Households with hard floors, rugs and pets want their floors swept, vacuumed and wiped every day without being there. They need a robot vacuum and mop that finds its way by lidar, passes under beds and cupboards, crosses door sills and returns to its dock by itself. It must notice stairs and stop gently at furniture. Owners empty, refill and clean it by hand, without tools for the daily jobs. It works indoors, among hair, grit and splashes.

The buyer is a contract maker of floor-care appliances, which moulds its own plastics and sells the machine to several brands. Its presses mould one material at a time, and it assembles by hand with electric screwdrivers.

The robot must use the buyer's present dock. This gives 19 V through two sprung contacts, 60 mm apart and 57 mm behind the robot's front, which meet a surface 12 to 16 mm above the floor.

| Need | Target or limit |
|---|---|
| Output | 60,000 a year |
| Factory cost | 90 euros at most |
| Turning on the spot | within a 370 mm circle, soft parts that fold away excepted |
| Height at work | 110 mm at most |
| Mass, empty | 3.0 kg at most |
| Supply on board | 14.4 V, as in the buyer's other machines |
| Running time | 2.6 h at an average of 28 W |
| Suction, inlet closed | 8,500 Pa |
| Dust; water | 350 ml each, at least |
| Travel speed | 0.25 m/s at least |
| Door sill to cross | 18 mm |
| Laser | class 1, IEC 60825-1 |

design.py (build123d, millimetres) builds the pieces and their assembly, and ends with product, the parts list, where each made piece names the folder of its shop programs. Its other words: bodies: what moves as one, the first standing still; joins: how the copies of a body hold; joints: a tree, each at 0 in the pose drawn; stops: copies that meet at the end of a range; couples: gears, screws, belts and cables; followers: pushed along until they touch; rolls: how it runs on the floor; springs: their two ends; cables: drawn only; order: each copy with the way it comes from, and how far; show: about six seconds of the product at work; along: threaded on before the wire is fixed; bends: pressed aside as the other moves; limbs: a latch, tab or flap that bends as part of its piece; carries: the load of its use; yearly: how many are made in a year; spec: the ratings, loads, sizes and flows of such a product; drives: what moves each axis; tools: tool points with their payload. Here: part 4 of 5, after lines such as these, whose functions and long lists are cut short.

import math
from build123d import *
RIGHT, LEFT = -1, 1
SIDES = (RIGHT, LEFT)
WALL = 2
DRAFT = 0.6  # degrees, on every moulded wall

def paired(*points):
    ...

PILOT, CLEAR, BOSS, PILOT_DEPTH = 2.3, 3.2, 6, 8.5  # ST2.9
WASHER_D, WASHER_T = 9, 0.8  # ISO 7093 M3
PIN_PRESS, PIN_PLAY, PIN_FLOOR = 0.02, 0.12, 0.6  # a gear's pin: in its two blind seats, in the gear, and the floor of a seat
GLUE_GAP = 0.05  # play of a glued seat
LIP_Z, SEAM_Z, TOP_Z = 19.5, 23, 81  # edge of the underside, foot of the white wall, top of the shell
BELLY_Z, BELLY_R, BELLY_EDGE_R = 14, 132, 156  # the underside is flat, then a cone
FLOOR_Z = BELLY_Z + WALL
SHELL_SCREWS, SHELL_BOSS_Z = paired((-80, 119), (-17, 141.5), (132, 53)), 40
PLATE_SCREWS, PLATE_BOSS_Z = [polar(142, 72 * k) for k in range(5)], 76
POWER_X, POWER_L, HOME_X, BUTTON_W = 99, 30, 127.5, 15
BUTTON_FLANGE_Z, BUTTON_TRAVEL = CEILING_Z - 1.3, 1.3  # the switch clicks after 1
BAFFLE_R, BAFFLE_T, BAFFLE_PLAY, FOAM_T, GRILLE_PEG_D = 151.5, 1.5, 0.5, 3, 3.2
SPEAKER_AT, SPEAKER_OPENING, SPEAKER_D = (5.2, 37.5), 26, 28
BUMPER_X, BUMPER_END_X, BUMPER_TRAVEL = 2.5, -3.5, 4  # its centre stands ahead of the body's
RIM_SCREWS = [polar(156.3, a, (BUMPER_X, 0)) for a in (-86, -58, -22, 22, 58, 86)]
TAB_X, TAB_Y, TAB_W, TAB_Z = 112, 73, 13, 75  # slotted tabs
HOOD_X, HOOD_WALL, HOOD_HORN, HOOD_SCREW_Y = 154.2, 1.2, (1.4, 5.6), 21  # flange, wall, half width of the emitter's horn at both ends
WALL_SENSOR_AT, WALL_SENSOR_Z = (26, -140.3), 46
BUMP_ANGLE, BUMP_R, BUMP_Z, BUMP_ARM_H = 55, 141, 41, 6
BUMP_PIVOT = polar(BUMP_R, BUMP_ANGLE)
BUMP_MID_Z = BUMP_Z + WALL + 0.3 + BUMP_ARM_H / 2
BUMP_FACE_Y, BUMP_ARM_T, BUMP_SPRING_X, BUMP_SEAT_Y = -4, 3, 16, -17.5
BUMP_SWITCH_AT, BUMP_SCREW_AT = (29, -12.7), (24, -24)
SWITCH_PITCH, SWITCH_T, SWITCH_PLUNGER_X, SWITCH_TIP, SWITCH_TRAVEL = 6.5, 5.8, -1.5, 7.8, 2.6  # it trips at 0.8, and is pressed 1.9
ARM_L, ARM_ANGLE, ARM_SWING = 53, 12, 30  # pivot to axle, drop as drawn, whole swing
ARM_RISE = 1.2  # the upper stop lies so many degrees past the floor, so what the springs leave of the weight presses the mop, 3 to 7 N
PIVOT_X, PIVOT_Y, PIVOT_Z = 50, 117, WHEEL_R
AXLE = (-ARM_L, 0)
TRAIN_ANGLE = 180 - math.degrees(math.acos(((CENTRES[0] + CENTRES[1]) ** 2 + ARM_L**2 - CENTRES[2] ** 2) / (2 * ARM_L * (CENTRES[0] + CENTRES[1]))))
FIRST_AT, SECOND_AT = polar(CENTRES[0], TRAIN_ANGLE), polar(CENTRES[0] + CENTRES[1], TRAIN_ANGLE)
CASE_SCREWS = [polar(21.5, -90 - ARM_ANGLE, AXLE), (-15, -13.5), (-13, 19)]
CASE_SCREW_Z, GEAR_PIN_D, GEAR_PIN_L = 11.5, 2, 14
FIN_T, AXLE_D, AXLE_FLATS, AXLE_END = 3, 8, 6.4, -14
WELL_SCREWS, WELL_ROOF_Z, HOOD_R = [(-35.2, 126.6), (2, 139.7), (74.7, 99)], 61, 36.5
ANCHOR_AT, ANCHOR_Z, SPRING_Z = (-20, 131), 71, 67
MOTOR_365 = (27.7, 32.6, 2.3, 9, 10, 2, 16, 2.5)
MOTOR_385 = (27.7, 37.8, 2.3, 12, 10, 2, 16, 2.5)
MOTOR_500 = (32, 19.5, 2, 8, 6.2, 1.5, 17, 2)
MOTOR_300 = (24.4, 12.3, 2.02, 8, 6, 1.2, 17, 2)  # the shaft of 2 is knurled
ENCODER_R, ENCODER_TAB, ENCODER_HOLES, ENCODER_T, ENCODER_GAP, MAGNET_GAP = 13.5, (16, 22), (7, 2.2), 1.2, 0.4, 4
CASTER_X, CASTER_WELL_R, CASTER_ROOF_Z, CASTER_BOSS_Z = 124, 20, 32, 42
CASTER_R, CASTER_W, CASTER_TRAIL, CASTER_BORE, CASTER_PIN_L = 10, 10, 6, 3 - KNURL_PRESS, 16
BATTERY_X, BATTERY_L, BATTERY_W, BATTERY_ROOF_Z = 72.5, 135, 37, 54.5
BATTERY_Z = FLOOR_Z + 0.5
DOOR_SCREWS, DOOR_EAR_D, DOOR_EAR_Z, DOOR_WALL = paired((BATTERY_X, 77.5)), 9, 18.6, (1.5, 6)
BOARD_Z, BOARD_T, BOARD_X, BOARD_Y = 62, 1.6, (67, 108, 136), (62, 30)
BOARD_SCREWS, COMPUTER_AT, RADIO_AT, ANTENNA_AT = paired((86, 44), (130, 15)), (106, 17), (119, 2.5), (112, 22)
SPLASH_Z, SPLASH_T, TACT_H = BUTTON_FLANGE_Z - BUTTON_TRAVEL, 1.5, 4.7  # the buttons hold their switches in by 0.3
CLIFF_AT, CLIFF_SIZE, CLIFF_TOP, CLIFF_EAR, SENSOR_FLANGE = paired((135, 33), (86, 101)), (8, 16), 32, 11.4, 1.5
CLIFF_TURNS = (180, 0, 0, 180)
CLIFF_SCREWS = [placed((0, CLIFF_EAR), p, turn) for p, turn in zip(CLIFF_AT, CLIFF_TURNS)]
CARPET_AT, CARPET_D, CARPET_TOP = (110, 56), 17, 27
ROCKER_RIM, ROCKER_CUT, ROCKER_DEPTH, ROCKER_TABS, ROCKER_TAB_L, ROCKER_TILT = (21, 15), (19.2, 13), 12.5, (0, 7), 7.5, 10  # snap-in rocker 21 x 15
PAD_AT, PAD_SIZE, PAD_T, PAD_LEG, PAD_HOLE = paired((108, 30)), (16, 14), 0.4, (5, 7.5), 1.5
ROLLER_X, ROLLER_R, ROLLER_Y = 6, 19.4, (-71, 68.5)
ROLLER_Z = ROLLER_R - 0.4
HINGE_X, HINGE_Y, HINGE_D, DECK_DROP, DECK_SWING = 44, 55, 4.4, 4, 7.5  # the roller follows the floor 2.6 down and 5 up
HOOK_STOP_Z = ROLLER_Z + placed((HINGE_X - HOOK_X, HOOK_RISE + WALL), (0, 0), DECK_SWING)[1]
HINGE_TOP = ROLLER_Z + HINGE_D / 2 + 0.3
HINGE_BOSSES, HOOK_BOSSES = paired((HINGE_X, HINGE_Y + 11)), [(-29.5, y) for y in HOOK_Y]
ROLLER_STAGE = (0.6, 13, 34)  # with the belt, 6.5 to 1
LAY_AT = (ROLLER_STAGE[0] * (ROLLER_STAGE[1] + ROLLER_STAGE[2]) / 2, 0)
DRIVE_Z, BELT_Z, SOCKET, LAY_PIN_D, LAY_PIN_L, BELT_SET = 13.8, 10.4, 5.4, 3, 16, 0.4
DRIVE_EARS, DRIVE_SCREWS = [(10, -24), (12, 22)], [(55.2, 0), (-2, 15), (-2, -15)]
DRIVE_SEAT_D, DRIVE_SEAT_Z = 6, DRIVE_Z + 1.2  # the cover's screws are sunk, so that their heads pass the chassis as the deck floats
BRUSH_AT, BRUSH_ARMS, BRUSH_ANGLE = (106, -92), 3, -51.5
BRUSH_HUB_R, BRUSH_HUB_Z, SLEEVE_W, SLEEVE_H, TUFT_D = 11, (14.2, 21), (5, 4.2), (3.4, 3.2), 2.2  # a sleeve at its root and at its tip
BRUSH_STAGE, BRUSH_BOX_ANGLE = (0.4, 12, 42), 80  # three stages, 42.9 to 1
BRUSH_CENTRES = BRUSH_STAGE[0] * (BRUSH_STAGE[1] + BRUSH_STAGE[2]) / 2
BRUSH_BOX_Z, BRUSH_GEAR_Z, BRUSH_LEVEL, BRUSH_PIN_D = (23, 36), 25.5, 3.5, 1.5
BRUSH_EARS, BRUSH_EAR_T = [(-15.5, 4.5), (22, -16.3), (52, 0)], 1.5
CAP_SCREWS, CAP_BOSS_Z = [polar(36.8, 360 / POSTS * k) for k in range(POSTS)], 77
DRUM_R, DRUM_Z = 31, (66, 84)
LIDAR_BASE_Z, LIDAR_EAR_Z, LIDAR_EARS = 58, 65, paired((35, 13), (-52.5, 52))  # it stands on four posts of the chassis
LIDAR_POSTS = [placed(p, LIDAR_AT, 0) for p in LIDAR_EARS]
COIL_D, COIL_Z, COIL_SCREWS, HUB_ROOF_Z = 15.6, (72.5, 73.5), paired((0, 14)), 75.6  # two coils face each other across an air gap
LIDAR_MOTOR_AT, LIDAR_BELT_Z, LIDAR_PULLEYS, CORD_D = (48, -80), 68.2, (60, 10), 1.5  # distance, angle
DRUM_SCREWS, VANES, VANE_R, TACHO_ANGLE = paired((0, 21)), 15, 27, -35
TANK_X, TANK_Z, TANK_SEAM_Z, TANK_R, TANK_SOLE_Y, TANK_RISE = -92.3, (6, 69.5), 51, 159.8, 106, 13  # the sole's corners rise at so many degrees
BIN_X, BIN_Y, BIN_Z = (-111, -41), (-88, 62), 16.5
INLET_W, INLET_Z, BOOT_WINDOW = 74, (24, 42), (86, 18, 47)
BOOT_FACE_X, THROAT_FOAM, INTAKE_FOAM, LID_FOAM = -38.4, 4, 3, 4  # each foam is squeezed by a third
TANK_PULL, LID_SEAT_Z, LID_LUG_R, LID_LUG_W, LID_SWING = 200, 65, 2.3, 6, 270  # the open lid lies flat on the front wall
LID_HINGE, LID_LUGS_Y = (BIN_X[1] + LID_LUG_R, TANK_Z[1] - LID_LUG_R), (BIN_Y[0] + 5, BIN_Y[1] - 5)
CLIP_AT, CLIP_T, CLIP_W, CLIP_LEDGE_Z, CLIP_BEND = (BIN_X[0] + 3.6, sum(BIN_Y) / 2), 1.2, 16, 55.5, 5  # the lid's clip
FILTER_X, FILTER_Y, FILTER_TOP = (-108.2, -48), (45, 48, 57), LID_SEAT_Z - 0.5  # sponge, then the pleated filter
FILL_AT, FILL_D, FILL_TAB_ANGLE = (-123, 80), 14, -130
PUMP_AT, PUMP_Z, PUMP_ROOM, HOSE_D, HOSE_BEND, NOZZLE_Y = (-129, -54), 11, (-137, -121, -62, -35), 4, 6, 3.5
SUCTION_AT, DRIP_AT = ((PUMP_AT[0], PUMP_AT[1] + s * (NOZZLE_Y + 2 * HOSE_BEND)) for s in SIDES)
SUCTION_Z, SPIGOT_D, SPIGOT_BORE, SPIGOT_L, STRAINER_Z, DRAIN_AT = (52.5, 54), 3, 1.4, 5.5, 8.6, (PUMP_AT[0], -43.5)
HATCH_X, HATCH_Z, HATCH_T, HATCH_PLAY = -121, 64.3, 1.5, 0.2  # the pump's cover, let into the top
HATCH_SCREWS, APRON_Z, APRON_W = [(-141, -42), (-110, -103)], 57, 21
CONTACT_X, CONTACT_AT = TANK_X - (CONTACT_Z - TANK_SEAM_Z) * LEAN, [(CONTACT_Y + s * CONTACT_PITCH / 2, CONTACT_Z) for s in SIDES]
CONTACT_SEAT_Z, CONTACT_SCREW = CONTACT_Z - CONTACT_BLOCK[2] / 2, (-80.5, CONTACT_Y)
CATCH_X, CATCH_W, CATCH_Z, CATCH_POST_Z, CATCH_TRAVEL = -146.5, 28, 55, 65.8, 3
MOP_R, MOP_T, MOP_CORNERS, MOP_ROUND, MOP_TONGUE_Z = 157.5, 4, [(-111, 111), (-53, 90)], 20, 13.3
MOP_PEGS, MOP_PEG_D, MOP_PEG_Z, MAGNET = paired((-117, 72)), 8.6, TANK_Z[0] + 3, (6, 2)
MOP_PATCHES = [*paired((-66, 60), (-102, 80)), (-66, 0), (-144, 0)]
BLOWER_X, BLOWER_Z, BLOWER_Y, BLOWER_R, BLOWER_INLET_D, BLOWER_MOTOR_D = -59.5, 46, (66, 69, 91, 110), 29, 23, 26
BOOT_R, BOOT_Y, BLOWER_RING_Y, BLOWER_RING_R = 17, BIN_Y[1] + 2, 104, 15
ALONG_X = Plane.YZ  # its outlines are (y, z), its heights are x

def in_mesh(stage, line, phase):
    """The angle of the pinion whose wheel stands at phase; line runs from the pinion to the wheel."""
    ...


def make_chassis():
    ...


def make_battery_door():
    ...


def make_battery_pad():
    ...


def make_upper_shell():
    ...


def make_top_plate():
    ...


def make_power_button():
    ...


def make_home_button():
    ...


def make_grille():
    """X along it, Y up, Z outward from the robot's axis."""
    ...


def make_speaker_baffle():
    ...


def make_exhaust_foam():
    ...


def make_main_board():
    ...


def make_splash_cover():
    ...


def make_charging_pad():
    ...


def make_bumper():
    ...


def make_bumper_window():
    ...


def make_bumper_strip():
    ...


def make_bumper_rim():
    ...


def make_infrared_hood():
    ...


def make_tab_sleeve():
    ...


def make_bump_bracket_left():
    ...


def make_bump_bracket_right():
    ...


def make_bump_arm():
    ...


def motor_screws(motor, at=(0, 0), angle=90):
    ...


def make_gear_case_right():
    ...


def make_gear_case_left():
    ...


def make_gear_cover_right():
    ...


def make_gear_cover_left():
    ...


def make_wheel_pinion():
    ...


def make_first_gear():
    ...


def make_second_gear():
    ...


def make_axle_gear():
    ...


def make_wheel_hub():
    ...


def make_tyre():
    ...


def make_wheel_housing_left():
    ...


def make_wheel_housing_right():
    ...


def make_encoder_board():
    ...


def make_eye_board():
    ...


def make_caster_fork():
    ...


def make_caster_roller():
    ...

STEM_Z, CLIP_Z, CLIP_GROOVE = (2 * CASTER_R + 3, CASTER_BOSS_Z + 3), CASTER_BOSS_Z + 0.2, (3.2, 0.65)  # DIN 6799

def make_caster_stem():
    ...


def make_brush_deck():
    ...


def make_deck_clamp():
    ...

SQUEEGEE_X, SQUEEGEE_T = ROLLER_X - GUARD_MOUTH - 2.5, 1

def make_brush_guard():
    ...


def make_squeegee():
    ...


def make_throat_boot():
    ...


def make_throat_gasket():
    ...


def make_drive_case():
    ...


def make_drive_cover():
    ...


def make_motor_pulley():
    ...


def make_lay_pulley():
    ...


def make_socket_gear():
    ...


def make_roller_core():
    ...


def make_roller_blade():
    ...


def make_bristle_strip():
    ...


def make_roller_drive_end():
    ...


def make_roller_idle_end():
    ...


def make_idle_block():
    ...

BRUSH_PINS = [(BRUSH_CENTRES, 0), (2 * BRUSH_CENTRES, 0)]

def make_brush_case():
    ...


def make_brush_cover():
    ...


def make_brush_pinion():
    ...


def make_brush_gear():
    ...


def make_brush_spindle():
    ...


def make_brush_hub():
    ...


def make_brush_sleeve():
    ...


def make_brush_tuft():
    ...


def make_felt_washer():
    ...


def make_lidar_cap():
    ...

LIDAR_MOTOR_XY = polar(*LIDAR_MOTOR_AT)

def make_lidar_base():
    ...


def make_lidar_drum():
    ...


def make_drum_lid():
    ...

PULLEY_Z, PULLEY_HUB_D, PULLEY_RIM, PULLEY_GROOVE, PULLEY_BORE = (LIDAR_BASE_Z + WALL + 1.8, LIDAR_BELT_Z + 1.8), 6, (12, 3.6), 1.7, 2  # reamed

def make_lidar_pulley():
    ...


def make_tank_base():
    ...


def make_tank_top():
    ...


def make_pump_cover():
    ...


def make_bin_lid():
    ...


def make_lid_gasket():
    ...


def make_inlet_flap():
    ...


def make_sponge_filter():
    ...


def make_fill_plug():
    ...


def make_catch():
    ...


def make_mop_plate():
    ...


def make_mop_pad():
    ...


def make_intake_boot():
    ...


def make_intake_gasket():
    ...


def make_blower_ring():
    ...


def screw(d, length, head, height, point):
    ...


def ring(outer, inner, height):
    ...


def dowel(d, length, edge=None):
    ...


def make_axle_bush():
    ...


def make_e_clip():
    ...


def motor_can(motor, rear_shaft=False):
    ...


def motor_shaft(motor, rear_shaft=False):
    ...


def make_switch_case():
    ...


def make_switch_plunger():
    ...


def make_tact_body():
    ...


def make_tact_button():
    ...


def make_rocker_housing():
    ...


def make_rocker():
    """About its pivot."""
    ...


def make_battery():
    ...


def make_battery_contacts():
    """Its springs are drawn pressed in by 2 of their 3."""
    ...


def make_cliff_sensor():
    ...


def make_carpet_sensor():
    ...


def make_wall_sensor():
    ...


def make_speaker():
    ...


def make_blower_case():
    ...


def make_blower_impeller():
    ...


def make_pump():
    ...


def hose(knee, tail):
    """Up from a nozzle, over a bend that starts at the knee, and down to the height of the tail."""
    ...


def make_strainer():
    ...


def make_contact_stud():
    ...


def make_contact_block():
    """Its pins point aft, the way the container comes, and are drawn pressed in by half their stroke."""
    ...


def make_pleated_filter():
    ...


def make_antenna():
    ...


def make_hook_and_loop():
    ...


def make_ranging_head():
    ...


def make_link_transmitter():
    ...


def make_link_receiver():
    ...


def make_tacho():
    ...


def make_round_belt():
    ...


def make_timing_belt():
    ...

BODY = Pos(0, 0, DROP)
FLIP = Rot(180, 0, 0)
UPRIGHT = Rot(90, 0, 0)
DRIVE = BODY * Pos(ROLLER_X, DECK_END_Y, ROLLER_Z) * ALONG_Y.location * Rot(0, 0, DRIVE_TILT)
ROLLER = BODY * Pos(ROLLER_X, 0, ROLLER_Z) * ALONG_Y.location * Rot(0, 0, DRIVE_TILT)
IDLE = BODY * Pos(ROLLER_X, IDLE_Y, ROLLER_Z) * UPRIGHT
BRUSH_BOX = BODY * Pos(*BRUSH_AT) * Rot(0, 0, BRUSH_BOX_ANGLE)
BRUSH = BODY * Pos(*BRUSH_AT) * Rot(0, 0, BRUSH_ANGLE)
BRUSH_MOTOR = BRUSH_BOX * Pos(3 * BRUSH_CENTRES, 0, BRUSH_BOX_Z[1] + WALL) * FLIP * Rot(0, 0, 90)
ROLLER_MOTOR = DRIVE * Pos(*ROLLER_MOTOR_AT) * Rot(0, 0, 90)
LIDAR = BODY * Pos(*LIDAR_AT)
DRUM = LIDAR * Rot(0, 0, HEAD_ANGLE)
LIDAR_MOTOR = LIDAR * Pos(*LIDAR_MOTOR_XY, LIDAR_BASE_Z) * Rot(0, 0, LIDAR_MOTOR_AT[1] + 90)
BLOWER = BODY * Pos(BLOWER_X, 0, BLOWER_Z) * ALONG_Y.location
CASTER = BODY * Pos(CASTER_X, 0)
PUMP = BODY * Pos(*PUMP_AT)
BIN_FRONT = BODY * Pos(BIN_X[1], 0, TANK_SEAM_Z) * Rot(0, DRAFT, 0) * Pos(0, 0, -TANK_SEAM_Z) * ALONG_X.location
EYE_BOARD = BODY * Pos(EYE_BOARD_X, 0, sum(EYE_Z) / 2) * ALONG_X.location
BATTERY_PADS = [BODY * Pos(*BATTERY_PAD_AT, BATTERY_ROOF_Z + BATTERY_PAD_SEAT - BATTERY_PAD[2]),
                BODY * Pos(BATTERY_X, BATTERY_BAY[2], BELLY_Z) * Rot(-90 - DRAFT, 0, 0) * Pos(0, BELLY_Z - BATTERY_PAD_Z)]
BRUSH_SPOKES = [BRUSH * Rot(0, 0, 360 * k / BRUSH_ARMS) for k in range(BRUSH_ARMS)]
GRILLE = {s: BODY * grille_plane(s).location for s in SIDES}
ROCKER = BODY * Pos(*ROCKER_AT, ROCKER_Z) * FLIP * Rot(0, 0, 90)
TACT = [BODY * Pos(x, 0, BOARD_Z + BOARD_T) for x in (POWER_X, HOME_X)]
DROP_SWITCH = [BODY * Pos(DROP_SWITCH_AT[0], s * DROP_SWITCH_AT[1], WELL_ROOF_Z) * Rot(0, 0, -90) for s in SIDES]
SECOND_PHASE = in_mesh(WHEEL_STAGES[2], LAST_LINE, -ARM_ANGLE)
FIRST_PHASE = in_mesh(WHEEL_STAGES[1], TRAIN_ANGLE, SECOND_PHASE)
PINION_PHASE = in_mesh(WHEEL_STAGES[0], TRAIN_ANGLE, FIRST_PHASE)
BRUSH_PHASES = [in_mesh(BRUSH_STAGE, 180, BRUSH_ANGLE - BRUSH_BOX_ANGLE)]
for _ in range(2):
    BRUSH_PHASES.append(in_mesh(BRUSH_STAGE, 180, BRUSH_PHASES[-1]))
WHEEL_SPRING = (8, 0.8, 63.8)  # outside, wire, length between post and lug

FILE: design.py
WHEEL_SPRING_HOOKS = (BOSS + 0.1, 2.7)  # its hooks bear so much further out, round the post and in the eye
BUMP_SPRING = (5.5, 0.5, BUMP_FACE_Y - BUMP_SEAT_Y)
CATCH_SPRING = (8.4, 0.6, CATCH_POST_Z - WALL - CATCH_Z)


def coil(outside, wire, length):
    return ring(outside, outside - 2 * wire, length)


def make_wheel_spring():
    return coil(*WHEEL_SPRING)


def make_bump_spring():
    return coil(*BUMP_SPRING)


def make_catch_spring():
    return coil(*CATCH_SPRING)


def on_arm(side, at=(0, 0), z=0, angle=0):
    return BODY * Pos(PIVOT_X, side * PIVOT_Y, PIVOT_Z) * Rot(-90 * side, 0, 0) * Rot(0, 0, -side * ARM_ANGLE) * Pos(at[0], -side * at[1], z) * Rot(0, 0, -side * angle)


def on_bracket(side, at=(0, 0), z=0):
    return BODY * Pos(BUMP_PIVOT[0], side * BUMP_PIVOT[1], BUMP_Z) * Rot(0, 0, side * (BUMP_ANGLE - 90)) * Pos(at[0], side * at[1], z)


def handed(side):
    return FLIP if side == RIGHT else Pos()


def encoder(side):
    return on_arm(side, z=-MOTOR_365[1] - ENCODER_GAP, angle=TRAIN_ANGLE - 180) * Rot(0, 0, 90 * side) * Rot(0, 180, 0)


def wheel_spring(side):
    return BODY * Pos(ANCHOR_AT[0] + BOSS / 2 + 0.1, side * ANCHOR_AT[1], SPRING_Z) * Rot(0, 90, 0)


def bump_spring(side):
    return on_bracket(side, (BUMP_SPRING_X, BUMP_SEAT_Y), BUMP_MID_Z - BUMP_Z) * Rot(-90 * side, 0, 0)


def at(points, z, frame=BODY, turn=Pos()):
    return [frame * Pos(*p, z) * turn for p in points]


BUMP_SWITCH = [on_bracket(s, BUMP_SWITCH_AT, WALL + (SWITCH_T if s == RIGHT else 0)) * handed(s) for s in SIDES]
BUMP_POST_TOP = WALL + BUMP_ARM_H + 0.6

# Each size of screw, by what it holds
SCREWS = {
    "Screw 2.9x9.5": {
        "shell": at(SHELL_SCREWS, SHELL_BOSS_Z - WALL, turn=FLIP),
        "housings": at(paired(*WELL_SCREWS), PIVOT_Z + WALL),
        "anchors": at(paired(ANCHOR_AT), ANCHOR_Z + WASHER_T),
        "right wheel": [on_arm(RIGHT, AXLE, AXLE_END - WALL) * FLIP],
        "left wheel": [on_arm(LEFT, AXLE, AXLE_END - WALL) * FLIP],
        "hooks": at(HOOK_BOSSES, HOOK_STOP_Z + WALL),
        "brush box": at(BRUSH_EARS, BRUSH_BOX_Z[1] + WALL, BRUSH_BOX),
        "brackets": [on_bracket(s, BUMP_SCREW_AT, WALL) for s in SIDES],
        "board": at(BOARD_SCREWS, BOARD_Z + BOARD_T + WALL),
        "lidar": at(LIDAR_POSTS, LIDAR_EAR_Z + WALL),
        "tabs": at(paired((TAB_X, TAB_Y)), TAB_Z + WALL + 1.4),
        "door": at(DOOR_SCREWS, DOOR_EAR_Z - WALL, turn=FLIP),
        "catch": at([(CATCH_X, 0)], CATCH_POST_Z + WASHER_T),
    },
    "Screw 2.9x16": {"pivots": [on_bracket(s, z=BUMP_POST_TOP + WASHER_T) for s in SIDES]},
    "Screw 2.2x6.5": {
        "hinge": at(HINGE_BOSSES, HINGE_TOP + WALL),
        "drive case": at(DRIVE_EARS, WALL, DRIVE),
        "drive cover": at(DRIVE_SCREWS, DRIVE_SEAT_Z, DRIVE),
        "rim": at(RIM_SCREWS, SEAM_Z - 1.3, turn=FLIP),
        "cap": at(CAP_SCREWS, CAP_BOSS_Z - WALL, LIDAR, FLIP),
        "drum": at(DRUM_SCREWS, DRUM_Z[0], DRUM, FLIP),
        "side brush": [BRUSH * Pos(0, 0, BRUSH_HUB_Z[0] + 1.9) * FLIP],
        "top plate": at(PLATE_SCREWS, PLATE_BOSS_Z - WALL, turn=FLIP),
        "cliff sensors": at(CLIFF_SCREWS, CLIFF_TOP + SENSOR_FLANGE),
        "contact block": at([CONTACT_SCREW], CONTACT_SEAT_Z + SENSOR_FLANGE),
        "pump cover": at(HATCH_SCREWS, HATCH_Z + HATCH_T),
        "transmitter": at(COIL_SCREWS, LIDAR_BASE_Z - 1.6, LIDAR, FLIP),
        "infrared board": at([(s * HOOD_SCREW_Y, 0) for s in SIDES], 0, EYE_BOARD, FLIP),
    },
    "Screw 2.2x9.5": {f"{name} cover": [on_arm(s, p, CASE_SCREW_Z) for p in CASE_SCREWS] for name, s in (("right", RIGHT), ("left", LEFT))},
    "Screw M2.5x5": {
        **{f"{name} motor": [on_arm(s, p, WALL) for p in motor_screws(MOTOR_365, angle=TRAIN_ANGLE + 90)] for name, s in (("right", RIGHT), ("left", LEFT))},
        "roller motor": at(motor_screws(MOTOR_385, angle=0), WALL, ROLLER_MOTOR),
    },
    "Screw M2x4": {
        "brush motor": at(motor_screws(MOTOR_500, angle=0), WALL, BRUSH_MOTOR),
        "lidar motor": at(motor_screws(MOTOR_300, angle=0), WALL, LIDAR_MOTOR),
    },
}


def screw_places(size):
    return [place for places in SCREWS[size].values() for place in places]


def screws(holding):
    """The names of the screws that hold one thing."""
    for size, sets in SCREWS.items():
        first = 1
        for name, places in sets.items():
            if name == holding:
                return [f"{size}-{first + k}" for k in range(len(places))]
            first += len(places)


def each(places, piece):
    return [place * piece for place in places]


def both(piece, at=(0, 0), z=0, angle=0):
    """A piece on the right arm and on the left."""
    return [on_arm(side, at, z, angle) * piece for side in SIDES]


if __name__ == "__main__":
    assembly = Compound(children=[
        BODY * make_chassis(),  # Chassis-1
        BODY * make_upper_shell(),  # Upper shell-1
        BODY * make_top_plate(),  # Top plate-1
        BODY * Pos(POWER_X, 0) * make_power_button(),  # Power button-1
        BODY * Pos(HOME_X, 0) * make_home_button(),  # Home button-1
        *each(GRILLE.values(), make_grille()),  # Grille
        GRILLE[RIGHT] * make_speaker_baffle(),  # Speaker baffle-1
        GRILLE[RIGHT] * Pos(*SPEAKER_AT, BAFFLE_R - BAFFLE_T) * make_speaker(),  # Speaker-1
        GRILLE[LEFT] * Pos(0, 0, BAFFLE_R - FOAM_T) * make_exhaust_foam(),  # Exhaust foam-1
        BODY * make_battery_door(),  # Battery door-1
        BODY * Pos(BATTERY_X, 0, BATTERY_Z) * make_battery(),  # Battery-1
        *each(BATTERY_PADS, make_battery_pad()),  # Battery pad
        BODY * make_battery_contacts(),  # Battery contacts-1
        BODY * Pos(0, 0, BOARD_Z) * make_main_board(),  # Main board-1
        BODY * make_splash_cover(),  # Splash cover-1
        BODY * Pos(*ANTENNA_AT, SPLASH_Z - SPLASH_T) * FLIP * make_antenna(),  # Antenna-1
        *each(TACT, make_tact_body()),  # Tactile switch
        *each(TACT, make_tact_button()),  # Tactile button
        ROCKER * make_rocker_housing(),  # Main switch-1
        ROCKER * Pos(0, 0, 1) * Rot(0, ROCKER_TILT, 0) * make_rocker(),  # Rocker-1
        *each(at(PAD_AT, BELLY_Z), make_charging_pad()),  # Charging pad
        *each([BODY * Pos(*p, CLIFF_TOP) * Rot(0, 0, turn) for p, turn in zip(CLIFF_AT, CLIFF_TURNS)], make_cliff_sensor()),  # Cliff sensor
        BODY * Pos(*CARPET_AT, CARPET_TOP) * make_carpet_sensor(),  # Carpet sensor-1
        BODY * Pos(*WALL_SENSOR_AT, WALL_SENSOR_Z) * make_wall_sensor(),  # Wall sensor-1
        BODY * make_bumper(),  # Bumper-1
        BODY * Pos(BUMPER_X, 0) * make_bumper_window(),  # Bumper window-1
        BODY * make_bumper_strip(),  # Bumper strip-1
        BODY * make_bumper_rim(),  # Bumper rim-1
        BODY * make_infrared_hood(),  # Infrared hood-1
        EYE_BOARD * make_eye_board(),  # Infrared board-1
        *each(at(paired((TAB_X, TAB_Y)), TAB_Z - 0.2), make_tab_sleeve()),  # Tab sleeve
        on_bracket(RIGHT) * make_bump_bracket_right(),  # Right bump bracket-1
        on_bracket(LEFT) * make_bump_bracket_left(),  # Left bump bracket-1
        *each([on_bracket(s, z=BUMP_MID_Z - BUMP_Z) * handed(s) for s in SIDES], make_bump_arm()),  # Bump arm
        *each(map(bump_spring, SIDES), make_bump_spring()),  # Bump spring
        *each(DROP_SWITCH + BUMP_SWITCH, make_switch_case()),  # Microswitch
        *each(DROP_SWITCH + BUMP_SWITCH, make_switch_plunger()),  # Switch plunger
        BODY * make_wheel_housing_right(),  # Right wheel housing-1
        BODY * make_wheel_housing_left(),  # Left wheel housing-1
        on_arm(RIGHT) * make_gear_case_right(),  # Right gear case-1
        on_arm(LEFT) * make_gear_case_left(),  # Left gear case-1
        on_arm(RIGHT) * make_gear_cover_right(),  # Right gear cover-1
        on_arm(LEFT) * make_gear_cover_left(),  # Left gear cover-1
        *both(motor_can(MOTOR_365, True), angle=TRAIN_ANGLE + 90),  # Wheel motor
        *both(motor_shaft(MOTOR_365, True)),  # Wheel motor shaft
        *each(map(encoder, SIDES), make_encoder_board()),  # Encoder board
        *both(ring(14, MOTOR_365[2] + GLUE_GAP, 3), z=-MOTOR_365[1] - MAGNET_GAP - 3),  # Encoder magnet
        *both(make_wheel_pinion(), angle=PINION_PHASE),  # Wheel pinion
        *both(make_first_gear(), FIRST_AT, angle=FIRST_PHASE),  # First gear
        *both(make_second_gear(), SECOND_AT, angle=SECOND_PHASE),  # Second gear
        *both(make_axle_gear(), AXLE, angle=-ARM_ANGLE),  # Axle gear
        *each([on_arm(s, p, PIN_FLOOR) for s in SIDES for p in (FIRST_AT, SECOND_AT)], dowel(GEAR_PIN_D, GEAR_PIN_L)),  # Gear pin
        *both(make_axle_bush(), AXLE),  # Axle bush
        *both(make_wheel_hub(), AXLE, angle=-ARM_ANGLE),  # Wheel hub
        *both(make_tyre(), AXLE, angle=-ARM_ANGLE),  # Tyre
        *each(map(wheel_spring, SIDES), make_wheel_spring()),  # Wheel spring
        CASTER * make_caster_fork(),  # Caster fork-1
        CASTER * make_caster_stem(),  # Caster stem-1
        CASTER * Pos(0, 0, CLIP_Z) * make_e_clip(),  # Caster clip-1
        CASTER * Pos(-CASTER_TRAIL, 0, CASTER_R) * UPRIGHT * make_caster_roller(),  # Caster roller-1
        CASTER * Pos(-CASTER_TRAIL, CASTER_PIN_L / 2, CASTER_R) * UPRIGHT * dowel(3, CASTER_PIN_L),  # Caster axle-1
        BODY * make_brush_deck(),  # Brush deck-1
        *each([BODY * Pos(*p, HINGE_TOP) * Rot(0, 0, -90 * s) for p, s in zip(HINGE_BOSSES, SIDES)] + at(HOOK_BOSSES, HOOK_STOP_Z), make_deck_clamp()),  # Deck clamp
        BODY * make_brush_guard(),  # Brush guard-1
        BODY * Pos(SQUEEGEE_X - SQUEEGEE_T / 2, 0) * ALONG_X.location * make_squeegee(),  # Squeegee-1
        BODY * make_throat_boot(),  # Throat boot-1
        BIN_FRONT * make_throat_gasket(),  # Throat gasket-1
        DRIVE * make_drive_case(),  # Drive case-1
        DRIVE * make_drive_cover(),  # Drive cover-1
        ROLLER_MOTOR * motor_can(MOTOR_385),  # Roller motor-1
        ROLLER_MOTOR * motor_shaft(MOTOR_385),  # Roller motor shaft-1
        ROLLER_MOTOR * make_motor_pulley(),  # Motor pulley-1
        DRIVE * Pos(*LAY_AT) * Rot(0, 0, in_mesh(ROLLER_STAGE, 180, 0)) * make_lay_pulley(),  # Lay pulley-1
        DRIVE * Pos(*LAY_AT, BELT_Z) * make_timing_belt(),  # Timing belt-1
        DRIVE * Pos(*LAY_AT, PIN_FLOOR) * dowel(LAY_PIN_D, LAY_PIN_L),  # Lay pin-1
        DRIVE * make_socket_gear(),  # Socket gear-1
        DRIVE * Pos(0, 0, -3) * ring(12.9, 10, 5),  # Drive bearing inner-1
        DRIVE * Pos(0, 0, -3) * ring(19, 13.1, 5),  # Drive bearing outer-1
        ROLLER * make_roller_core(),  # Roller core-1
        *each([ROLLER * Rot(0, 0, a) for a in (0, 180)], make_roller_blade()),  # Roller blade
        *each([ROLLER * Rot(0, 0, a) for a in (90, 270)], make_bristle_strip()),  # Bristle strip
        ROLLER * Pos(0, 0, ROLLER_Y[1]) * make_roller_drive_end(),  # Roller drive end-1
        ROLLER * Pos(0, 0, ROLLER_Y[0]) * FLIP * make_roller_idle_end(),  # Roller idle end-1
        IDLE * Pos(0, 0, -10) * dowel(3, 14),  # Idle pin-1
        IDLE * ring(4.3, 3, 3),  # Idle bearing inner-1
        IDLE * ring(7, 4.5, 3),  # Idle bearing outer-1
        IDLE * make_idle_block(),  # Idle block-1
        BRUSH_BOX * make_brush_case(),  # Brush case-1
        BRUSH_BOX * make_brush_cover(),  # Brush cover-1
        BRUSH_MOTOR * motor_can(MOTOR_500),  # Brush motor-1
        BRUSH_MOTOR * motor_shaft(MOTOR_500),  # Brush motor shaft-1
        BRUSH_BOX * Pos(3 * BRUSH_CENTRES, 0, BRUSH_GEAR_Z + 2 * BRUSH_LEVEL - 0.2) * Rot(0, 0, BRUSH_PHASES[2]) * make_brush_pinion(),  # Brush pinion-1
        *each([BRUSH_BOX * Pos(*p, BRUSH_GEAR_Z + k * BRUSH_LEVEL) * Rot(0, 0, BRUSH_PHASES[k]) for k, p in enumerate(BRUSH_PINS)], make_brush_gear()),  # Brush gear
        *each(at(BRUSH_PINS, BRUSH_BOX_Z[0] + 1, BRUSH_BOX), dowel(BRUSH_PIN_D, 14)),  # Brush pin
        BRUSH * make_brush_spindle(),  # Brush spindle-1
        BRUSH * Pos(0, 0, BRUSH_HUB_Z[1]) * make_felt_washer(),  # Felt washer-1
        BRUSH * make_brush_hub(),  # Side brush hub-1
        *each(BRUSH_SPOKES, make_brush_sleeve()),  # Brush sleeve
        *each(BRUSH_SPOKES, make_brush_tuft()),  # Bristle tuft
        LIDAR * make_lidar_cap(),  # Lidar cap-1
        LIDAR * make_lidar_base(),  # Lidar base-1
        LIDAR * Pos(0, 0, DRUM_Z[0]) * ring(23.8, 20, 7),  # Lidar bearing inner-1
        LIDAR * Pos(0, 0, DRUM_Z[0]) * ring(32, 24, 7),  # Lidar bearing outer-1
        LIDAR * make_link_transmitter(),  # Link transmitter-1
        DRUM * make_link_receiver(),  # Link receiver-1
        LIDAR * Rot(0, 0, TACHO_ANGLE) * Pos(VANE_R, 0, LIDAR_BASE_Z) * make_tacho(),  # Speed sensor-1
        DRUM * make_lidar_drum(),  # Lidar drum-1
        DRUM * make_drum_lid(),  # Drum lid-1
        DRUM * make_ranging_head(),  # Ranging head-1
        LIDAR_MOTOR * motor_can(MOTOR_300),  # Lidar motor-1
        LIDAR_MOTOR * motor_shaft(MOTOR_300),  # Lidar motor shaft-1

        LIDAR * Pos(*LIDAR_MOTOR_XY, PULLEY_Z[0]) * make_lidar_pulley(),  # Lidar pulley-1
        LIDAR * Rot(0, 0, LIDAR_MOTOR_AT[1]) * Pos(0, 0, LIDAR_BELT_Z) * make_round_belt(),  # Lidar belt-1
        BLOWER * make_blower_case(),  # Blower-1
        BLOWER * make_blower_impeller(),  # Impeller-1
        BLOWER * make_intake_boot(),  # Intake boot-1
        BLOWER * Pos(0, 0, BOOT_Y - INTAKE_FOAM) * make_intake_gasket(),  # Intake gasket-1
        BLOWER * Pos(0, 0, BLOWER_RING_Y) * make_blower_ring(),  # Blower ring-1
        BODY * make_tank_base(),  # Tank base-1
        BODY * make_tank_top(),  # Tank top-1
        BODY * make_pump_cover(),  # Pump cover-1
        BODY * make_bin_lid(),  # Bin lid-1
        BODY * Pos(0, 0, TANK_Z[1] - WALL - LID_FOAM) * make_lid_gasket(),  # Lid gasket-1
        *each([BODY * Pos(LID_HINGE[0], y, LID_HINGE[1]) * UPRIGHT for y in (LID_LUGS_Y[0] + 9.3, LID_LUGS_Y[1] + 2.7)], dowel(2, 12)),  # Lid pin
        BODY * Pos(BIN_X[1] - WALL, 0, TANK_SEAM_Z) * Rot(0, DRAFT, 0) * Pos(-0.5, 0, -TANK_SEAM_Z) * ALONG_X.location * make_inlet_flap(),  # Inlet flap-1
        BODY * Pos(0, FILTER_Y[1]) * UPRIGHT * make_sponge_filter(),  # Sponge filter-1
        BODY * Pos(0, FILTER_Y[2]) * UPRIGHT * make_pleated_filter(),  # Pleated filter-1
        BODY * Pos(*FILL_AT, TANK_Z[1] - WALL) * make_fill_plug(),  # Fill plug-1
        BODY * make_catch(),  # Catch-1
        BODY * Pos(CATCH_X, 0, CATCH_Z) * make_catch_spring(),  # Catch spring-1
        PUMP * Pos(0, 0, PUMP_Z) * make_pump(),  # Pump-1
        PUMP * Pos(0, NOZZLE_Y) * hose(PUMP_Z + 38, TANK_Z[0] + WALL + 1),  # Hose-1
        PUMP * Rot(0, 0, 180) * Pos(0, NOZZLE_Y) * hose(SUCTION_Z[1] + SPIGOT_L, SUCTION_Z[1] + 1),  # Suction hose-1
        BODY * Pos(*SUCTION_AT, STRAINER_Z + 6) * ring(HOSE_D, 2.5, SUCTION_Z[0] - STRAINER_Z - 7),  # Pickup hose-1
        BODY * Pos(*SUCTION_AT, STRAINER_Z) * make_strainer(),  # Strainer-1
        *each(at(CONTACT_AT, CONTACT_X, BODY * ALONG_X.location), make_contact_stud()),  # Contact stud
        BODY * make_contact_block(),  # Contact block-1
        BODY * make_mop_plate(),  # Mop plate-1
        *each(at(MOP_PEGS, MOP_PEG_Z) + at(MOP_PEGS, MOP_PEG_Z - MAGNET[1]), dowel(*MAGNET, 0.2)),  # Mop magnet
        *each(at(MOP_PATCHES, MOP_T), make_hook_and_loop()),  # Hook and loop
        BODY * make_mop_pad(),  # Mop pad-1
        *each(at(paired(ANCHOR_AT), ANCHOR_Z) + [on_bracket(s, z=BUMP_POST_TOP) for s in SIDES] + at([(CATCH_X, 0)], CATCH_POST_Z), ring(WASHER_D, CLEAR, WASHER_T)),  # Washer
        *each(screw_places("Screw 2.9x9.5"), screw(2.9, 9.5, 5.5, 2.4, True)),  # Screw 2.9x9.5
        *each(screw_places("Screw 2.9x16"), screw(2.9, 16, 5.5, 2.4, True)),  # Screw 2.9x16
        *each(screw_places("Screw 2.2x6.5"), screw(2.2, 6.5, 4.2, 1.8, True)),  # Screw 2.2x6.5
        *each(screw_places("Screw 2.2x9.5"), screw(2.2, 9.5, 4.2, 1.8, True)),  # Screw 2.2x9.5
        *each(screw_places("Screw M2.5x5"), screw(2.5, 5, 5, 2.1, False)),  # Screw M2.5x5
        *each(screw_places("Screw M2x4"), screw(2, 4, 4, 1.6, False)),  # Screw M2x4
    ])


# The product

WHITE, BLACK, GREY, SMOKED, NATURAL = "#f4f4f2 plastic", "#1d1d1f plastic", "#a9a9a9 plastic", "#323234 smoked translucent plastic", "#e9e4d4 plastic"
RUBBER = "black rubber"
UP, DOWN, FORE, AFT = [0, 0, 1], [0, 0, -1], [1, 0, 0], [-1, 0, 0]
TO_LEFT, TO_RIGHT = [0, 1, 0], [0, -1, 0]
HANDS = [("right", "Right", 1, RIGHT), ("left", "Left", 2, LEFT)]  # name, name of its pieces, number of its copies, side

MADE = {  # material, finish
    "Chassis": ("ABS", BLACK), "Upper shell": ("ABS", WHITE), "Top plate": ("ABS", WHITE), "Power button": ("ABS", "#707072 plastic"), "Home button": ("ABS", "#707072 plastic"),
    "Grille": ("ABS", WHITE), "Speaker baffle": ("ABS", "#dcdcdc plastic"), "Exhaust foam": ("foam", "dark grey foam"), "Battery door": ("ABS", BLACK), "Battery pad": ("foam", "black foam"), "Splash cover": ("ABS", "clear"),
    "Main board": ("FR4", "green"), "Encoder board": ("FR4", "green"), "Infrared board": ("FR4", "green"), "Charging pad": ("brass C260", "nickel"),
    "Bumper": ("PC-ABS", WHITE), "Bumper window": ("PC", "#161618 plastic"), "Bumper strip": ("rubber EPDM", RUBBER), "Bumper rim": ("ABS", BLACK), "Infrared hood": ("ABS", BLACK), "Tab sleeve": ("acetal (POM)", NATURAL),
    "Right bump bracket": ("ABS", BLACK), "Left bump bracket": ("ABS", BLACK), "Bump arm": ("acetal (POM)", NATURAL), "Bump spring": ("stainless steel 304", "stainless steel"),
    "Right wheel housing": ("ABS", BLACK), "Left wheel housing": ("ABS", BLACK), "Right gear case": ("PA6-GF30", BLACK), "Left gear case": ("PA6-GF30", BLACK),
    "Right gear cover": ("PA6-GF30", BLACK), "Left gear cover": ("PA6-GF30", BLACK), "Wheel pinion": ("acetal (POM)", NATURAL), "First gear": ("PA6", NATURAL),
    "Second gear": ("acetal (POM)", NATURAL), "Axle gear": ("PA6", NATURAL), "Wheel hub": ("ABS", BLACK), "Tyre": ("TPU", RUBBER), "Wheel spring": ("spring steel", "zinc steel"),
    "Caster fork": ("PA6", BLACK), "Caster stem": ("cold-heading steel C10C", "zinc steel"), "Caster roller": ("acetal (POM)", GREY),
    "Brush deck": ("ABS", BLACK), "Deck clamp": ("acetal (POM)", NATURAL), "Brush guard": ("ABS", GREY), "Squeegee": ("rubber EPDM", RUBBER), "Throat boot": ("silicone", RUBBER),
    "Throat gasket": ("foam", "black foam"), "Intake gasket": ("foam", "black foam"),
    "Drive case": ("PA6-GF30", BLACK), "Drive cover": ("PA6-GF30", BLACK), "Motor pulley": ("acetal (POM)", NATURAL), "Lay pulley": ("acetal (POM)", NATURAL), "Socket gear": ("PA6", NATURAL),
    "Roller core": ("ABS", "#e0622c plastic"), "Roller blade": ("TPE", "grey rubber"), "Roller drive end": ("ABS", BLACK), "Roller idle end": ("ABS", BLACK), "Idle block": ("ABS", BLACK),
    "Brush case": ("PA6", BLACK), "Brush cover": ("PA6 V0", BLACK), "Brush pinion": ("acetal (POM)", NATURAL), "Brush gear": ("PA6", NATURAL), "Brush spindle": ("acetal (POM)", NATURAL),
    "Felt washer": ("felt", "grey felt"), "Side brush hub": ("PA6", "#555557 plastic"), "Brush sleeve": ("TPU", "#555557 rubber"),
    "Lidar cap": ("PC-ABS", WHITE), "Lidar base": ("PC-ABS", BLACK), "Lidar drum": ("PC-ABS", BLACK), "Drum lid": ("PC-ABS", BLACK), "Lidar pulley": ("brass C360", "brass"),
    "Intake boot": ("rubber EPDM", RUBBER), "Blower ring": ("silicone", "grey rubber"),
    "Tank base": ("ABS", SMOKED), "Tank top": ("ABS", SMOKED), "Pump cover": ("ABS", SMOKED), "Bin lid": ("ABS", SMOKED), "Lid gasket": ("foam", "black foam"), "Inlet flap": ("rubber EPDM", RUBBER),
    "Sponge filter": ("foam", "dark grey foam"), "Fill plug": ("silicone", RUBBER), "Catch": ("acetal (POM)", "#3a3a3c plastic"), "Catch spring": ("stainless steel 304", "stainless steel"),
    "Mop plate": ("ABS", GREY), "Mop pad": ("fabric", "#3c9fe0 fabric"),
}


def unit(name, material, finish, grams, **more):
    return {"bought": name, "material": material, "finish": finish, "grams": grams, **more}


def motor_unit(piece, name, motor, grams, shaft_grams):
    threads = [{"male": False, "d": motor[7], "pitch": 0.45 if motor[7] > 2 else 0.4, "from": [*p, 0], "to": [*p, -4]} for p in motor_screws(motor, angle=0)]
    return {piece: unit(name, "steel", "zinc steel", grams, threads=threads), f"{piece} shaft": unit(name, "steel", "steel", shaft_grams)}


MICROSWITCH = "long-stroke detector switch 12.8 x 5.8 x 6.5, pin plunger, trips at 0.8 of 2.6 mm, 0.8 N, 0.1 A 30 V, solder terminals"
TACTILE = "soft long-travel tactile switch 6 x 6 x 5, surface mount, 1.3 mm, 1.6 N"
MAIN_SWITCH = "rectangular rocker switch 21 x 15, snap-in, cut-out 19.2 x 13, 1-pole, 10 A"
BLOWER_NAME = "brushless blower motor with impeller and driver, 14.4 V 70 W, 45500 rpm, 10000 Pa"
BOUGHT = {
    **motor_unit("Wheel motor", "brushed DC motor 365, knurled shaft and rear shaft, 12 V, 9500 rpm, 7 mN m", MOTOR_365, 58, 1.6),
    **motor_unit("Roller motor", "brushed DC motor RS-385 for roller brushes, knurled shaft, 14.4 V, 8500 rpm, 8 mN m", MOTOR_385, 75, 0.5),
    **motor_unit("Brush motor", "flat brushed DC motor 500, knurled shaft, 12 V, 5600 rpm, 1.2 mN m", MOTOR_500, 45, 0.3),
    **motor_unit("Lidar motor", "flat brushed DC motor RF-300 for lidars, knurled shaft, 5 V, 2500 rpm, 0.6 mN m", MOTOR_300, 21.6, 0.3),
    "Blower": unit(BLOWER_NAME, "PBT and steel", "#2c8fa8 plastic", 115), "Impeller": unit(BLOWER_NAME, "PBT", GREY, 10),
    "Pump": unit("micro diaphragm water pump 5 V 1 W, 80 ml/min, with anti-siphon valve", "steel and POM", BLACK, 15),
    "Battery": unit("lithium-ion battery pack 14.4 V 6400 mAh, eight 18650 cells of 3.2 Ah, with protection board, thermistor, contact plate and pull tab", "lithium-ion cells in shrink sleeve", "#2456b0 plastic", 400),
    "Battery contacts": unit("leaf-spring contact block, 3 poles, 10 A, 3 mm stroke", "LCP and bronze", BLACK, 1),
    "Speaker": unit("voice speaker with film cone, 28 across, 8 ohm, 1 W", "zinc steel", "black", 5.5),
    "Main switch": unit(MAIN_SWITCH, "pa66", BLACK, 3), "Rocker": unit(MAIN_SWITCH, "pa66", BLACK, 1),
    "Microswitch": unit(MICROSWITCH, "pbt", BLACK, 0.5), "Switch plunger": unit(MICROSWITCH, "pbt", "red plastic", 0.01),
    "Tactile switch": unit(TACTILE, "pa6", BLACK, 0.25), "Tactile button": unit(TACTILE, "pom", GREY, 0.03),
    "Cliff sensor": unit("infrared cliff sensor module 3.3 V", "PC", "#2a1414 plastic", 2),
    "Wall sensor": unit("infrared wall sensor module 3.3 V", "PC", "#2a1414 plastic", 2),
    "Carpet sensor": unit("ultrasonic carpet sensor module 300 kHz 5 V, potted in a rubber sleeve", "rubber", RUBBER, 5),
    "Ranging head": unit("laser time-of-flight ranging head 5 V 1 W, class 1, 8 m", "PC", "#38383a plastic", 8),
    "Speed sensor": unit("slotted optical sensor, 3 mm gap", "PC", BLACK, 0.4),
    "Link transmitter": unit("wireless power transmitter module 5 V 2 W, coil 15.6 on a ferrite core, with driver and phototransistor for data", "ferrite and FR4", BLACK, 6),
    "Link receiver": unit("wireless power receiver module 5 V 1.2 W, coil 15.6 on a ferrite disc, with regulator and infrared diode for data", "ferrite and FR4", "green", 2.5),
    "Antenna": unit("self-adhesive flex antenna 2.4 GHz 28 x 10, with lead and U.FL plug", "polyimide", BLACK, 0.3),
    "Encoder magnet": unit("ferrite encoder disc 14 x 2.3 x 3, 8 poles", "ferrite", "dark grey", 1.6),
    "Contact block": unit("spring-pin contact block with screw ear, 2 poles, 2 A, 2 mm stroke", "LCP and brass", BLACK, 1.5),
    "Contact stud": unit("nickel-plated brass contact stud 5 x 2 x 5, knurled", "brass", "nickel", 0.2),
    **{name: unit(f"silicone tube 4 x 2.5, {length} long", "silicone", "white rubber", grams, tube=HOSE_D) for name, length, grams in (("Hose", 64, 0.6), ("Suction hose", 39, 0.35), ("Pickup hose", 37, 0.3))},
    "Strainer": unit("suction strainer 7 mm with a 3 mm tail, 150 micron mesh", "POM", NATURAL, 0.2),
    "Pleated filter": unit("pleated HEPA filter cassette 60 x 46.5 x 9", "filter paper", "white", 6),
    "Hook and loop": unit("self-adhesive hook and loop tape 20 x 40", "fabric", "white fabric", 0.4),
    "Bristle strip": unit("nylon strip brush, T back, 140 long", "PA6", "#202022 plastic", 3.5, flexible=True),
    "Bristle tuft": unit("nylon bristle tuft 2.2 x 61", "PA6", "#66666a plastic", 0.2, flexible=True),
    "Timing belt": unit("timing belt round-tooth 2 mm, 4 wide, endless, 110 long, 55 teeth", "rubber", RUBBER, 0.6, flexible=True),
    "Lidar belt": unit("round drive belt 1.5 mm, endless, 65 bore", "polyurethane", RUBBER, 0.4, flexible=True),
    "Axle bush": unit("flanged sintered bronze bush 8 x 12 x 8, flange 16 x 2", "sintered bronze", "bronze", 4.5),
    "Mop magnet": {"bought": "MAGNET 6x2"},
    "Washer": unit("large or penny washer ISO7093 M3, 9 x 0.8, zinc steel", "steel", "zinc steel", 0.35),
    **{f"{name} bearing {part}": {"bought": f"BEARING {size}"} for name, size in (("Lidar", 6804), ("Drive", 6800), ("Idle", 683)) for part in ("inner", "outer")},
    **{name: {"bought": f"ISO2338 {size}"} for name, size in (("Gear pin", "2x14"), ("Brush pin", "1.5x14"), ("Lay pin", "3x16"))},
    **{name: unit(f"knurled stainless pin {size}", "stainless steel", "steel", grams) for name, size, grams in (("Idle pin", "3 x 14", 0.77), ("Caster axle", "3 x 16", 0.88), ("Lid pin", "2 x 12", 0.29))},
    "Caster clip": {"bought": "DIN6799 3.2"},
    **{name: {"bought": name.replace("Screw M", "ISO7045 M").replace("Screw", "TAPPING"), "finish": "blackened steel"} for name in SCREWS},
}
PIECES = {name: {"folder": name.lower().replace(" ", "_"), "material": material, "finish": finish} for name, (material, finish) in MADE.items()} | BOUGHT


def one(*pieces):
    return [f"{p}-1" for p in pieces]


def copies(piece, count):
    return [f"{piece}-{k + 1}" for k in range(count)]


def spot(frame, x=0, y=0, z=0):
    return [round(v, 3) for v in (frame * Pos(x, y, z)).position]


def way(frame, x=0, y=0, z=1):
    return [round(b - a, 4) for a, b in zip(frame.position, (frame * Pos(x, y, z)).position)]


def hinge(name, on, frame, axis=None, **more):
    return {"name": name, "type": "hinge", "on": on, "moves": name, "at": spot(frame), "axis": axis or way(frame), **more}


def slide(name, on, frame, axis, travel, **more):
    return {"name": name, "type": "slide", "on": on, "moves": name, "at": spot(frame), "axis": axis, "range": [0, travel], **more}


def meshed(follows, drive, stage, pinion, wheel):
    return {"follows": follows, "drive": drive, "ratio": -stage[2] / stage[1], "between": [pinion, wheel]}


def put(names, start=UP, travel=80, **more):
    return {"put": [names] if isinstance(names, str) else names, "from": start, "travel": travel, **more}


def group(name, first, *steps):
    return {"group": name, "steps": [{"put": [first] if isinstance(first, str) else first}, *steps]}


MAGNETS, PATCHES = copies("Mop magnet", 4), copies("Hook and loop", len(MOP_PATCHES))
SLEEVES, BRISTLES = copies("Brush sleeve", BRUSH_ARMS), copies("Bristle tuft", BRUSH_ARMS)
BODIES = {
    "chassis": one("Chassis"),
    "caster": one("Caster fork", "Caster stem", "Caster clip", "Caster axle"), "caster roller": one("Caster roller"),
    "deck": one("Brush deck", "Brush guard", "Squeegee", "Drive case", "Drive cover", "Roller motor", "Lay pin", "Timing belt", "Drive bearing outer", "Idle block", "Idle bearing outer")
    + screws("drive case") + screws("drive cover") + screws("roller motor"),
    "roller": one("Roller core", "Roller drive end", "Roller idle end", "Idle pin", "Idle bearing inner", "Socket gear", "Drive bearing inner") + copies("Roller blade", 2) + copies("Bristle strip", 2),
    "lay pulley": one("Lay pulley"), "roller motor": one("Roller motor shaft", "Motor pulley"),
    "side brush": one("Brush spindle", "Side brush hub", "Felt washer") + SLEEVES + BRISTLES + screws("side brush"),
    "brush second gear": ["Brush gear-1"], "brush first gear": ["Brush gear-2"], "brush motor": one("Brush motor shaft", "Brush pinion"),
    "lidar": one("Lidar drum", "Drum lid", "Ranging head", "Lidar bearing outer", "Link receiver") + screws("drum"), "lidar motor": one("Lidar motor shaft", "Lidar pulley"),
    "blower": one("Impeller"),
    "bumper": one("Bumper", "Bumper window", "Bumper strip", "Bumper rim", "Infrared hood", "Infrared board") + screws("rim") + screws("infrared board"),
    "power button": one("Power button"), "power switch": ["Tactile button-1"], "home button": one("Home button"), "home switch": ["Tactile button-2"], "rocker": one("Rocker"),
    "container": one("Tank base", "Tank top", "Inlet flap", "Throat gasket", "Sponge filter", "Pleated filter", "Fill plug", "Catch spring", "Mop plate", "Mop pad")
    + one("Pump", "Pump cover", "Hose", "Suction hose", "Pickup hose", "Strainer") + copies("Contact stud", 2) + MAGNETS + PATCHES + ["Washer-5"] + screws("catch") + screws("pump cover"),
    "catch": one("Catch"), "bin lid": one("Bin lid", "Lid gasket") + copies("Lid pin", 2),
}
JOINS = [
    ["Speaker baffle-1", "Grille-1", "glue"], ["Speaker-1", "Speaker baffle-1", "glue"], ["Exhaust foam-1", "Grille-2", "press"],
    ["Antenna-1", "Splash cover-1", "glue"], *[[c, "Chassis-1", "glue"] for c in copies("Battery pad", 2)], ["Battery contacts-1", "Chassis-1", "glue"],
    ["Main switch-1", "Chassis-1", "snap"], ["Carpet sensor-1", "Chassis-1", "press"], ["Wall sensor-1", "Chassis-1", "glue"], *[[c, "Chassis-1", "glue"] for c in copies("Charging pad", 2)],
    *[[c, "Main board-1", "solder"] for c in copies("Tactile switch", 2)],
    ["Bumper window-1", "Bumper-1", "glue"], ["Bumper strip-1", "Bumper-1", "glue"], ["Infrared hood-1", "Bumper-1", "glue"],
    ["Caster stem-1", "Caster fork-1", "press"], ["Caster axle-1", "Caster fork-1", "snap"],
    ["Brush guard-1", "Brush deck-1", "snap"], ["Squeegee-1", "Brush guard-1", "glue"], ["Throat boot-1", "Chassis-1", "snap"], ["Throat gasket-1", "Tank base-1", "glue"],
    ["Motor pulley-1", "Roller motor shaft-1", "press"], *[["Lay pin-1", seat, "press"] for seat in one("Drive case", "Drive cover")],
    ["Drive bearing outer-1", "Drive case-1", "press"], ["Drive bearing inner-1", "Socket gear-1", "press"],
    ["Roller drive end-1", "Roller core-1", "glue"], ["Roller idle end-1", "Roller core-1", "glue"], ["Idle pin-1", "Roller idle end-1", "press"],
    ["Idle bearing inner-1", "Idle pin-1", "press"], ["Idle bearing outer-1", "Idle block-1", "press"],
    ["Brush pinion-1", "Brush motor shaft-1", "press"], *[[c, seat, "press"] for c in copies("Brush pin", 2) for seat in one("Brush case", "Brush cover")],
    *[j for sleeve, tuft in zip(SLEEVES, BRISTLES) for j in ([sleeve, "Side brush hub-1", "press"], [sleeve, tuft, "overmould"])],
    ["Lidar bearing inner-1", "Lidar base-1", "press"], ["Lidar bearing outer-1", "Lidar drum-1", "press"], ["Speed sensor-1", "Lidar base-1", "glue"],
    ["Ranging head-1", "Lidar drum-1", "glue"], ["Lidar pulley-1", "Lidar motor shaft-1", "press"],
    ["Intake boot-1", "Blower-1", "press"], ["Blower ring-1", "Blower-1", "press"], ["Intake gasket-1", "Intake boot-1", "glue"],
    ["Tank top-1", "Tank base-1", "weld"], ["Inlet flap-1", "Tank base-1", "glue"], ["Fill plug-1", "Tank top-1", "snap"],
    *[[*one(a, b), "press"] for a, b in (("Hose", "Pump"), ("Hose", "Tank base"), ("Suction hose", "Pump"), ("Suction hose", "Tank top"), ("Pickup hose", "Tank top"), ("Pickup hose", "Strainer"))],
    *[[c, "Pump cover-1", "press"] for c in copies("Contact stud", 2)],
    ["Lid gasket-1", "Bin lid-1", "glue"], *[[c, "Bin lid-1", "press"] for c in copies("Lid pin", 2)],
    *[j for upper, lower in zip(MAGNETS, MAGNETS[2:]) for j in ([upper, "Tank base-1", "glue"], [lower, "Mop plate-1", "glue"], [lower, upper, "magnet"])],
    *[j for c in PATCHES for j in ([c, "Mop plate-1", "glue"], [c, "Mop pad-1", "sew"])],  # the hooks grip the pad's pile, and it peels off for washing
]
JOINTS = [
    hinge("caster", "chassis", CASTER * Pos(0, 0, CASTER_ROOF_Z)), hinge("caster roller", "caster", CASTER * Pos(-CASTER_TRAIL, 0, CASTER_R), TO_LEFT),
    hinge("deck", "chassis", BODY * Pos(HINGE_X, 0, ROLLER_Z), TO_LEFT, range=[-DECK_DROP, DECK_SWING], holds_by="load"),
    hinge("roller", "deck", ROLLER), hinge("lay pulley", "deck", DRIVE * Pos(*LAY_AT, BELT_Z)), hinge("roller motor", "deck", ROLLER_MOTOR),
    hinge("side brush", "chassis", BRUSH * Pos(0, 0, BRUSH_GEAR_Z)), hinge("brush second gear", "chassis", BRUSH_BOX * Pos(*BRUSH_PINS[0], BRUSH_GEAR_Z)),
    hinge("brush first gear", "chassis", BRUSH_BOX * Pos(*BRUSH_PINS[1], BRUSH_GEAR_Z + BRUSH_LEVEL)), hinge("brush motor", "chassis", BRUSH_MOTOR, UP),
    hinge("lidar", "chassis", LIDAR * Pos(0, 0, DRUM_Z[0])), hinge("lidar motor", "chassis", LIDAR_MOTOR), hinge("blower", "chassis", BLOWER * Pos(0, 0, BLOWER_Y[2])),
    slide("bumper", "chassis", BODY * Pos(TAB_X, 0, TAB_Z), AFT, BUMPER_TRAVEL),
    *[slide(f"{name} {part}", "chassis", frame * Pos(0, 0, TACT_H), DOWN, BUTTON_TRAVEL) for name, frame in zip(("power", "home"), TACT) for part in ("button", "switch")],
    slide("container", "chassis", BODY * Pos(BIN_X[1], 0, FLOOR_Z), AFT, TANK_PULL, comes_out=True, after={"catch": CATCH_TRAVEL}, holds_by=one("Catch", "Upper shell")),
    slide("catch", "container", BODY * Pos(CATCH_X, 0, CATCH_POST_Z), DOWN, CATCH_TRAVEL),
    hinge("bin lid", "container", BODY * Pos(LID_HINGE[0], 0, LID_HINGE[1]), TO_LEFT, range=[0, LID_SWING], holds_by=one("Bin lid", "Tank top"),
          after={"catch": CATCH_TRAVEL, "container": TANK_PULL, "lid clip": CLIP_BEND}),
    hinge("rocker", "chassis", ROCKER * Pos(0, 0, 1), way(ROCKER, 0, 1, 0), range=[-2 * ROCKER_TILT, 0], holds_by=one("Rocker", "Main switch")),
]
LIMBS = [
    {"name": "inlet flap", "of": "Inlet flap-1", "box": [[-INLET_W, 0, -1], [INLET_W, INLET_Z[1] + 1, 2]], "at": spot(BODY, BIN_X[1] - WALL - 0.35, 0, INLET_Z[1] + 1), "axis": TO_LEFT, "range": [0, 60]},
    {"name": "lid clip", "of": "Bin lid-1", "box": [[CLIP_AT[0] - 2, CLIP_AT[1] - CLIP_W, TANK_SEAM_Z], [CLIP_AT[0] + 3, CLIP_AT[1] + CLIP_W, TANK_Z[1] - WALL - 0.1]],
     "at": spot(BODY, CLIP_AT[0] + CLIP_T / 2, CLIP_AT[1], TANK_Z[1] - WALL), "axis": TO_RIGHT, "range": [0, CLIP_BEND]},
]
STOPS = [
    {"joint": "deck", "at": -DECK_DROP, "between": one("Brush deck", "Chassis")}, {"joint": "deck", "at": DECK_SWING, "between": ["Brush deck-1", "Deck clamp-3"]},
    *[{"joint": "bumper", "at": end, "between": one("Bumper", other)} for end, other in ((0, "Tab sleeve"), (BUMPER_TRAVEL, "Upper shell"))],
    *[{"joint": f"{name.lower()} button", "at": end, "between": one(f"{name} button", other)} for name in ("Power", "Home") for end, other in ((0, "Upper shell"), (BUTTON_TRAVEL, "Splash cover"))],
    {"joint": "catch", "at": 0, "between": ["Catch-1", "Washer-5"]}, {"joint": "catch", "at": CATCH_TRAVEL, "between": one("Catch", "Tank top")},
    {"joint": "container", "at": 0, "between": one("Throat gasket", "Throat boot")},  # the foam holds it back against its catch, and is no hard stop
    {"joint": "bin lid", "at": LID_SWING, "between": one("Bin lid", "Tank top")},
]
COUPLES = [
    meshed("lay pulley", "roller", ROLLER_STAGE, "Lay pulley-1", "Socket gear-1"),
    {"follows": "roller motor", "drive": "lay pulley", "between": one("Motor pulley", "Lay pulley"), "belt": "Timing belt-1"},
    meshed("brush second gear", "side brush", BRUSH_STAGE, "Brush gear-1", "Brush spindle-1"), meshed("brush first gear", "brush second gear", BRUSH_STAGE, "Brush gear-2", "Brush gear-1"),
    meshed("brush motor", "brush first gear", BRUSH_STAGE, "Brush pinion-1", "Brush gear-2"),
    {"follows": "lidar motor", "drive": "lidar", "between": one("Lidar pulley", "Lidar drum"), "belt": "Lidar belt-1"},
]
DRIVES = [  # motor torque x ratio x efficiency; the peaks of wheels, roller and blower are at their current limits, the others at stall
    {"joint": "roller", "by": one("Roller motor", "Roller motor shaft"), "rated": 0.044, "peak": 0.13, "speed": 7200, "brake": False},
    {"joint": "side brush", "by": one("Brush motor", "Brush motor shaft"), "rated": 0.036, "peak": 0.12, "speed": 720, "brake": False},
    {"joint": "lidar", "by": one("Lidar motor", "Lidar motor shaft"), "rated": 0.003, "peak": 0.01, "speed": 1890, "brake": False},
    {"joint": "blower", "by": one("Blower", "Impeller"), "rated": 0.0105, "peak": 0.014, "speed": 273000, "brake": False},
]
SPRINGS = [{"copy": "Catch spring-1", "from": ["container", spot(BODY, CATCH_X, 0, CATCH_Z)], "to": ["catch", spot(BODY, CATCH_X, 0, CATCH_Z + CATCH_SPRING[2])]}]
FOLLOWERS = [{"joint": f"{name.lower()} switch", "between": [f"Tactile button-{k}", f"{name} button-1"], "toward": -1} for k, name in enumerate(("Power", "Home"), 1)]
ARM_RANGE, MODULES = [ARM_ANGLE + ARM_RISE - ARM_SWING, ARM_ANGLE + ARM_RISE], []
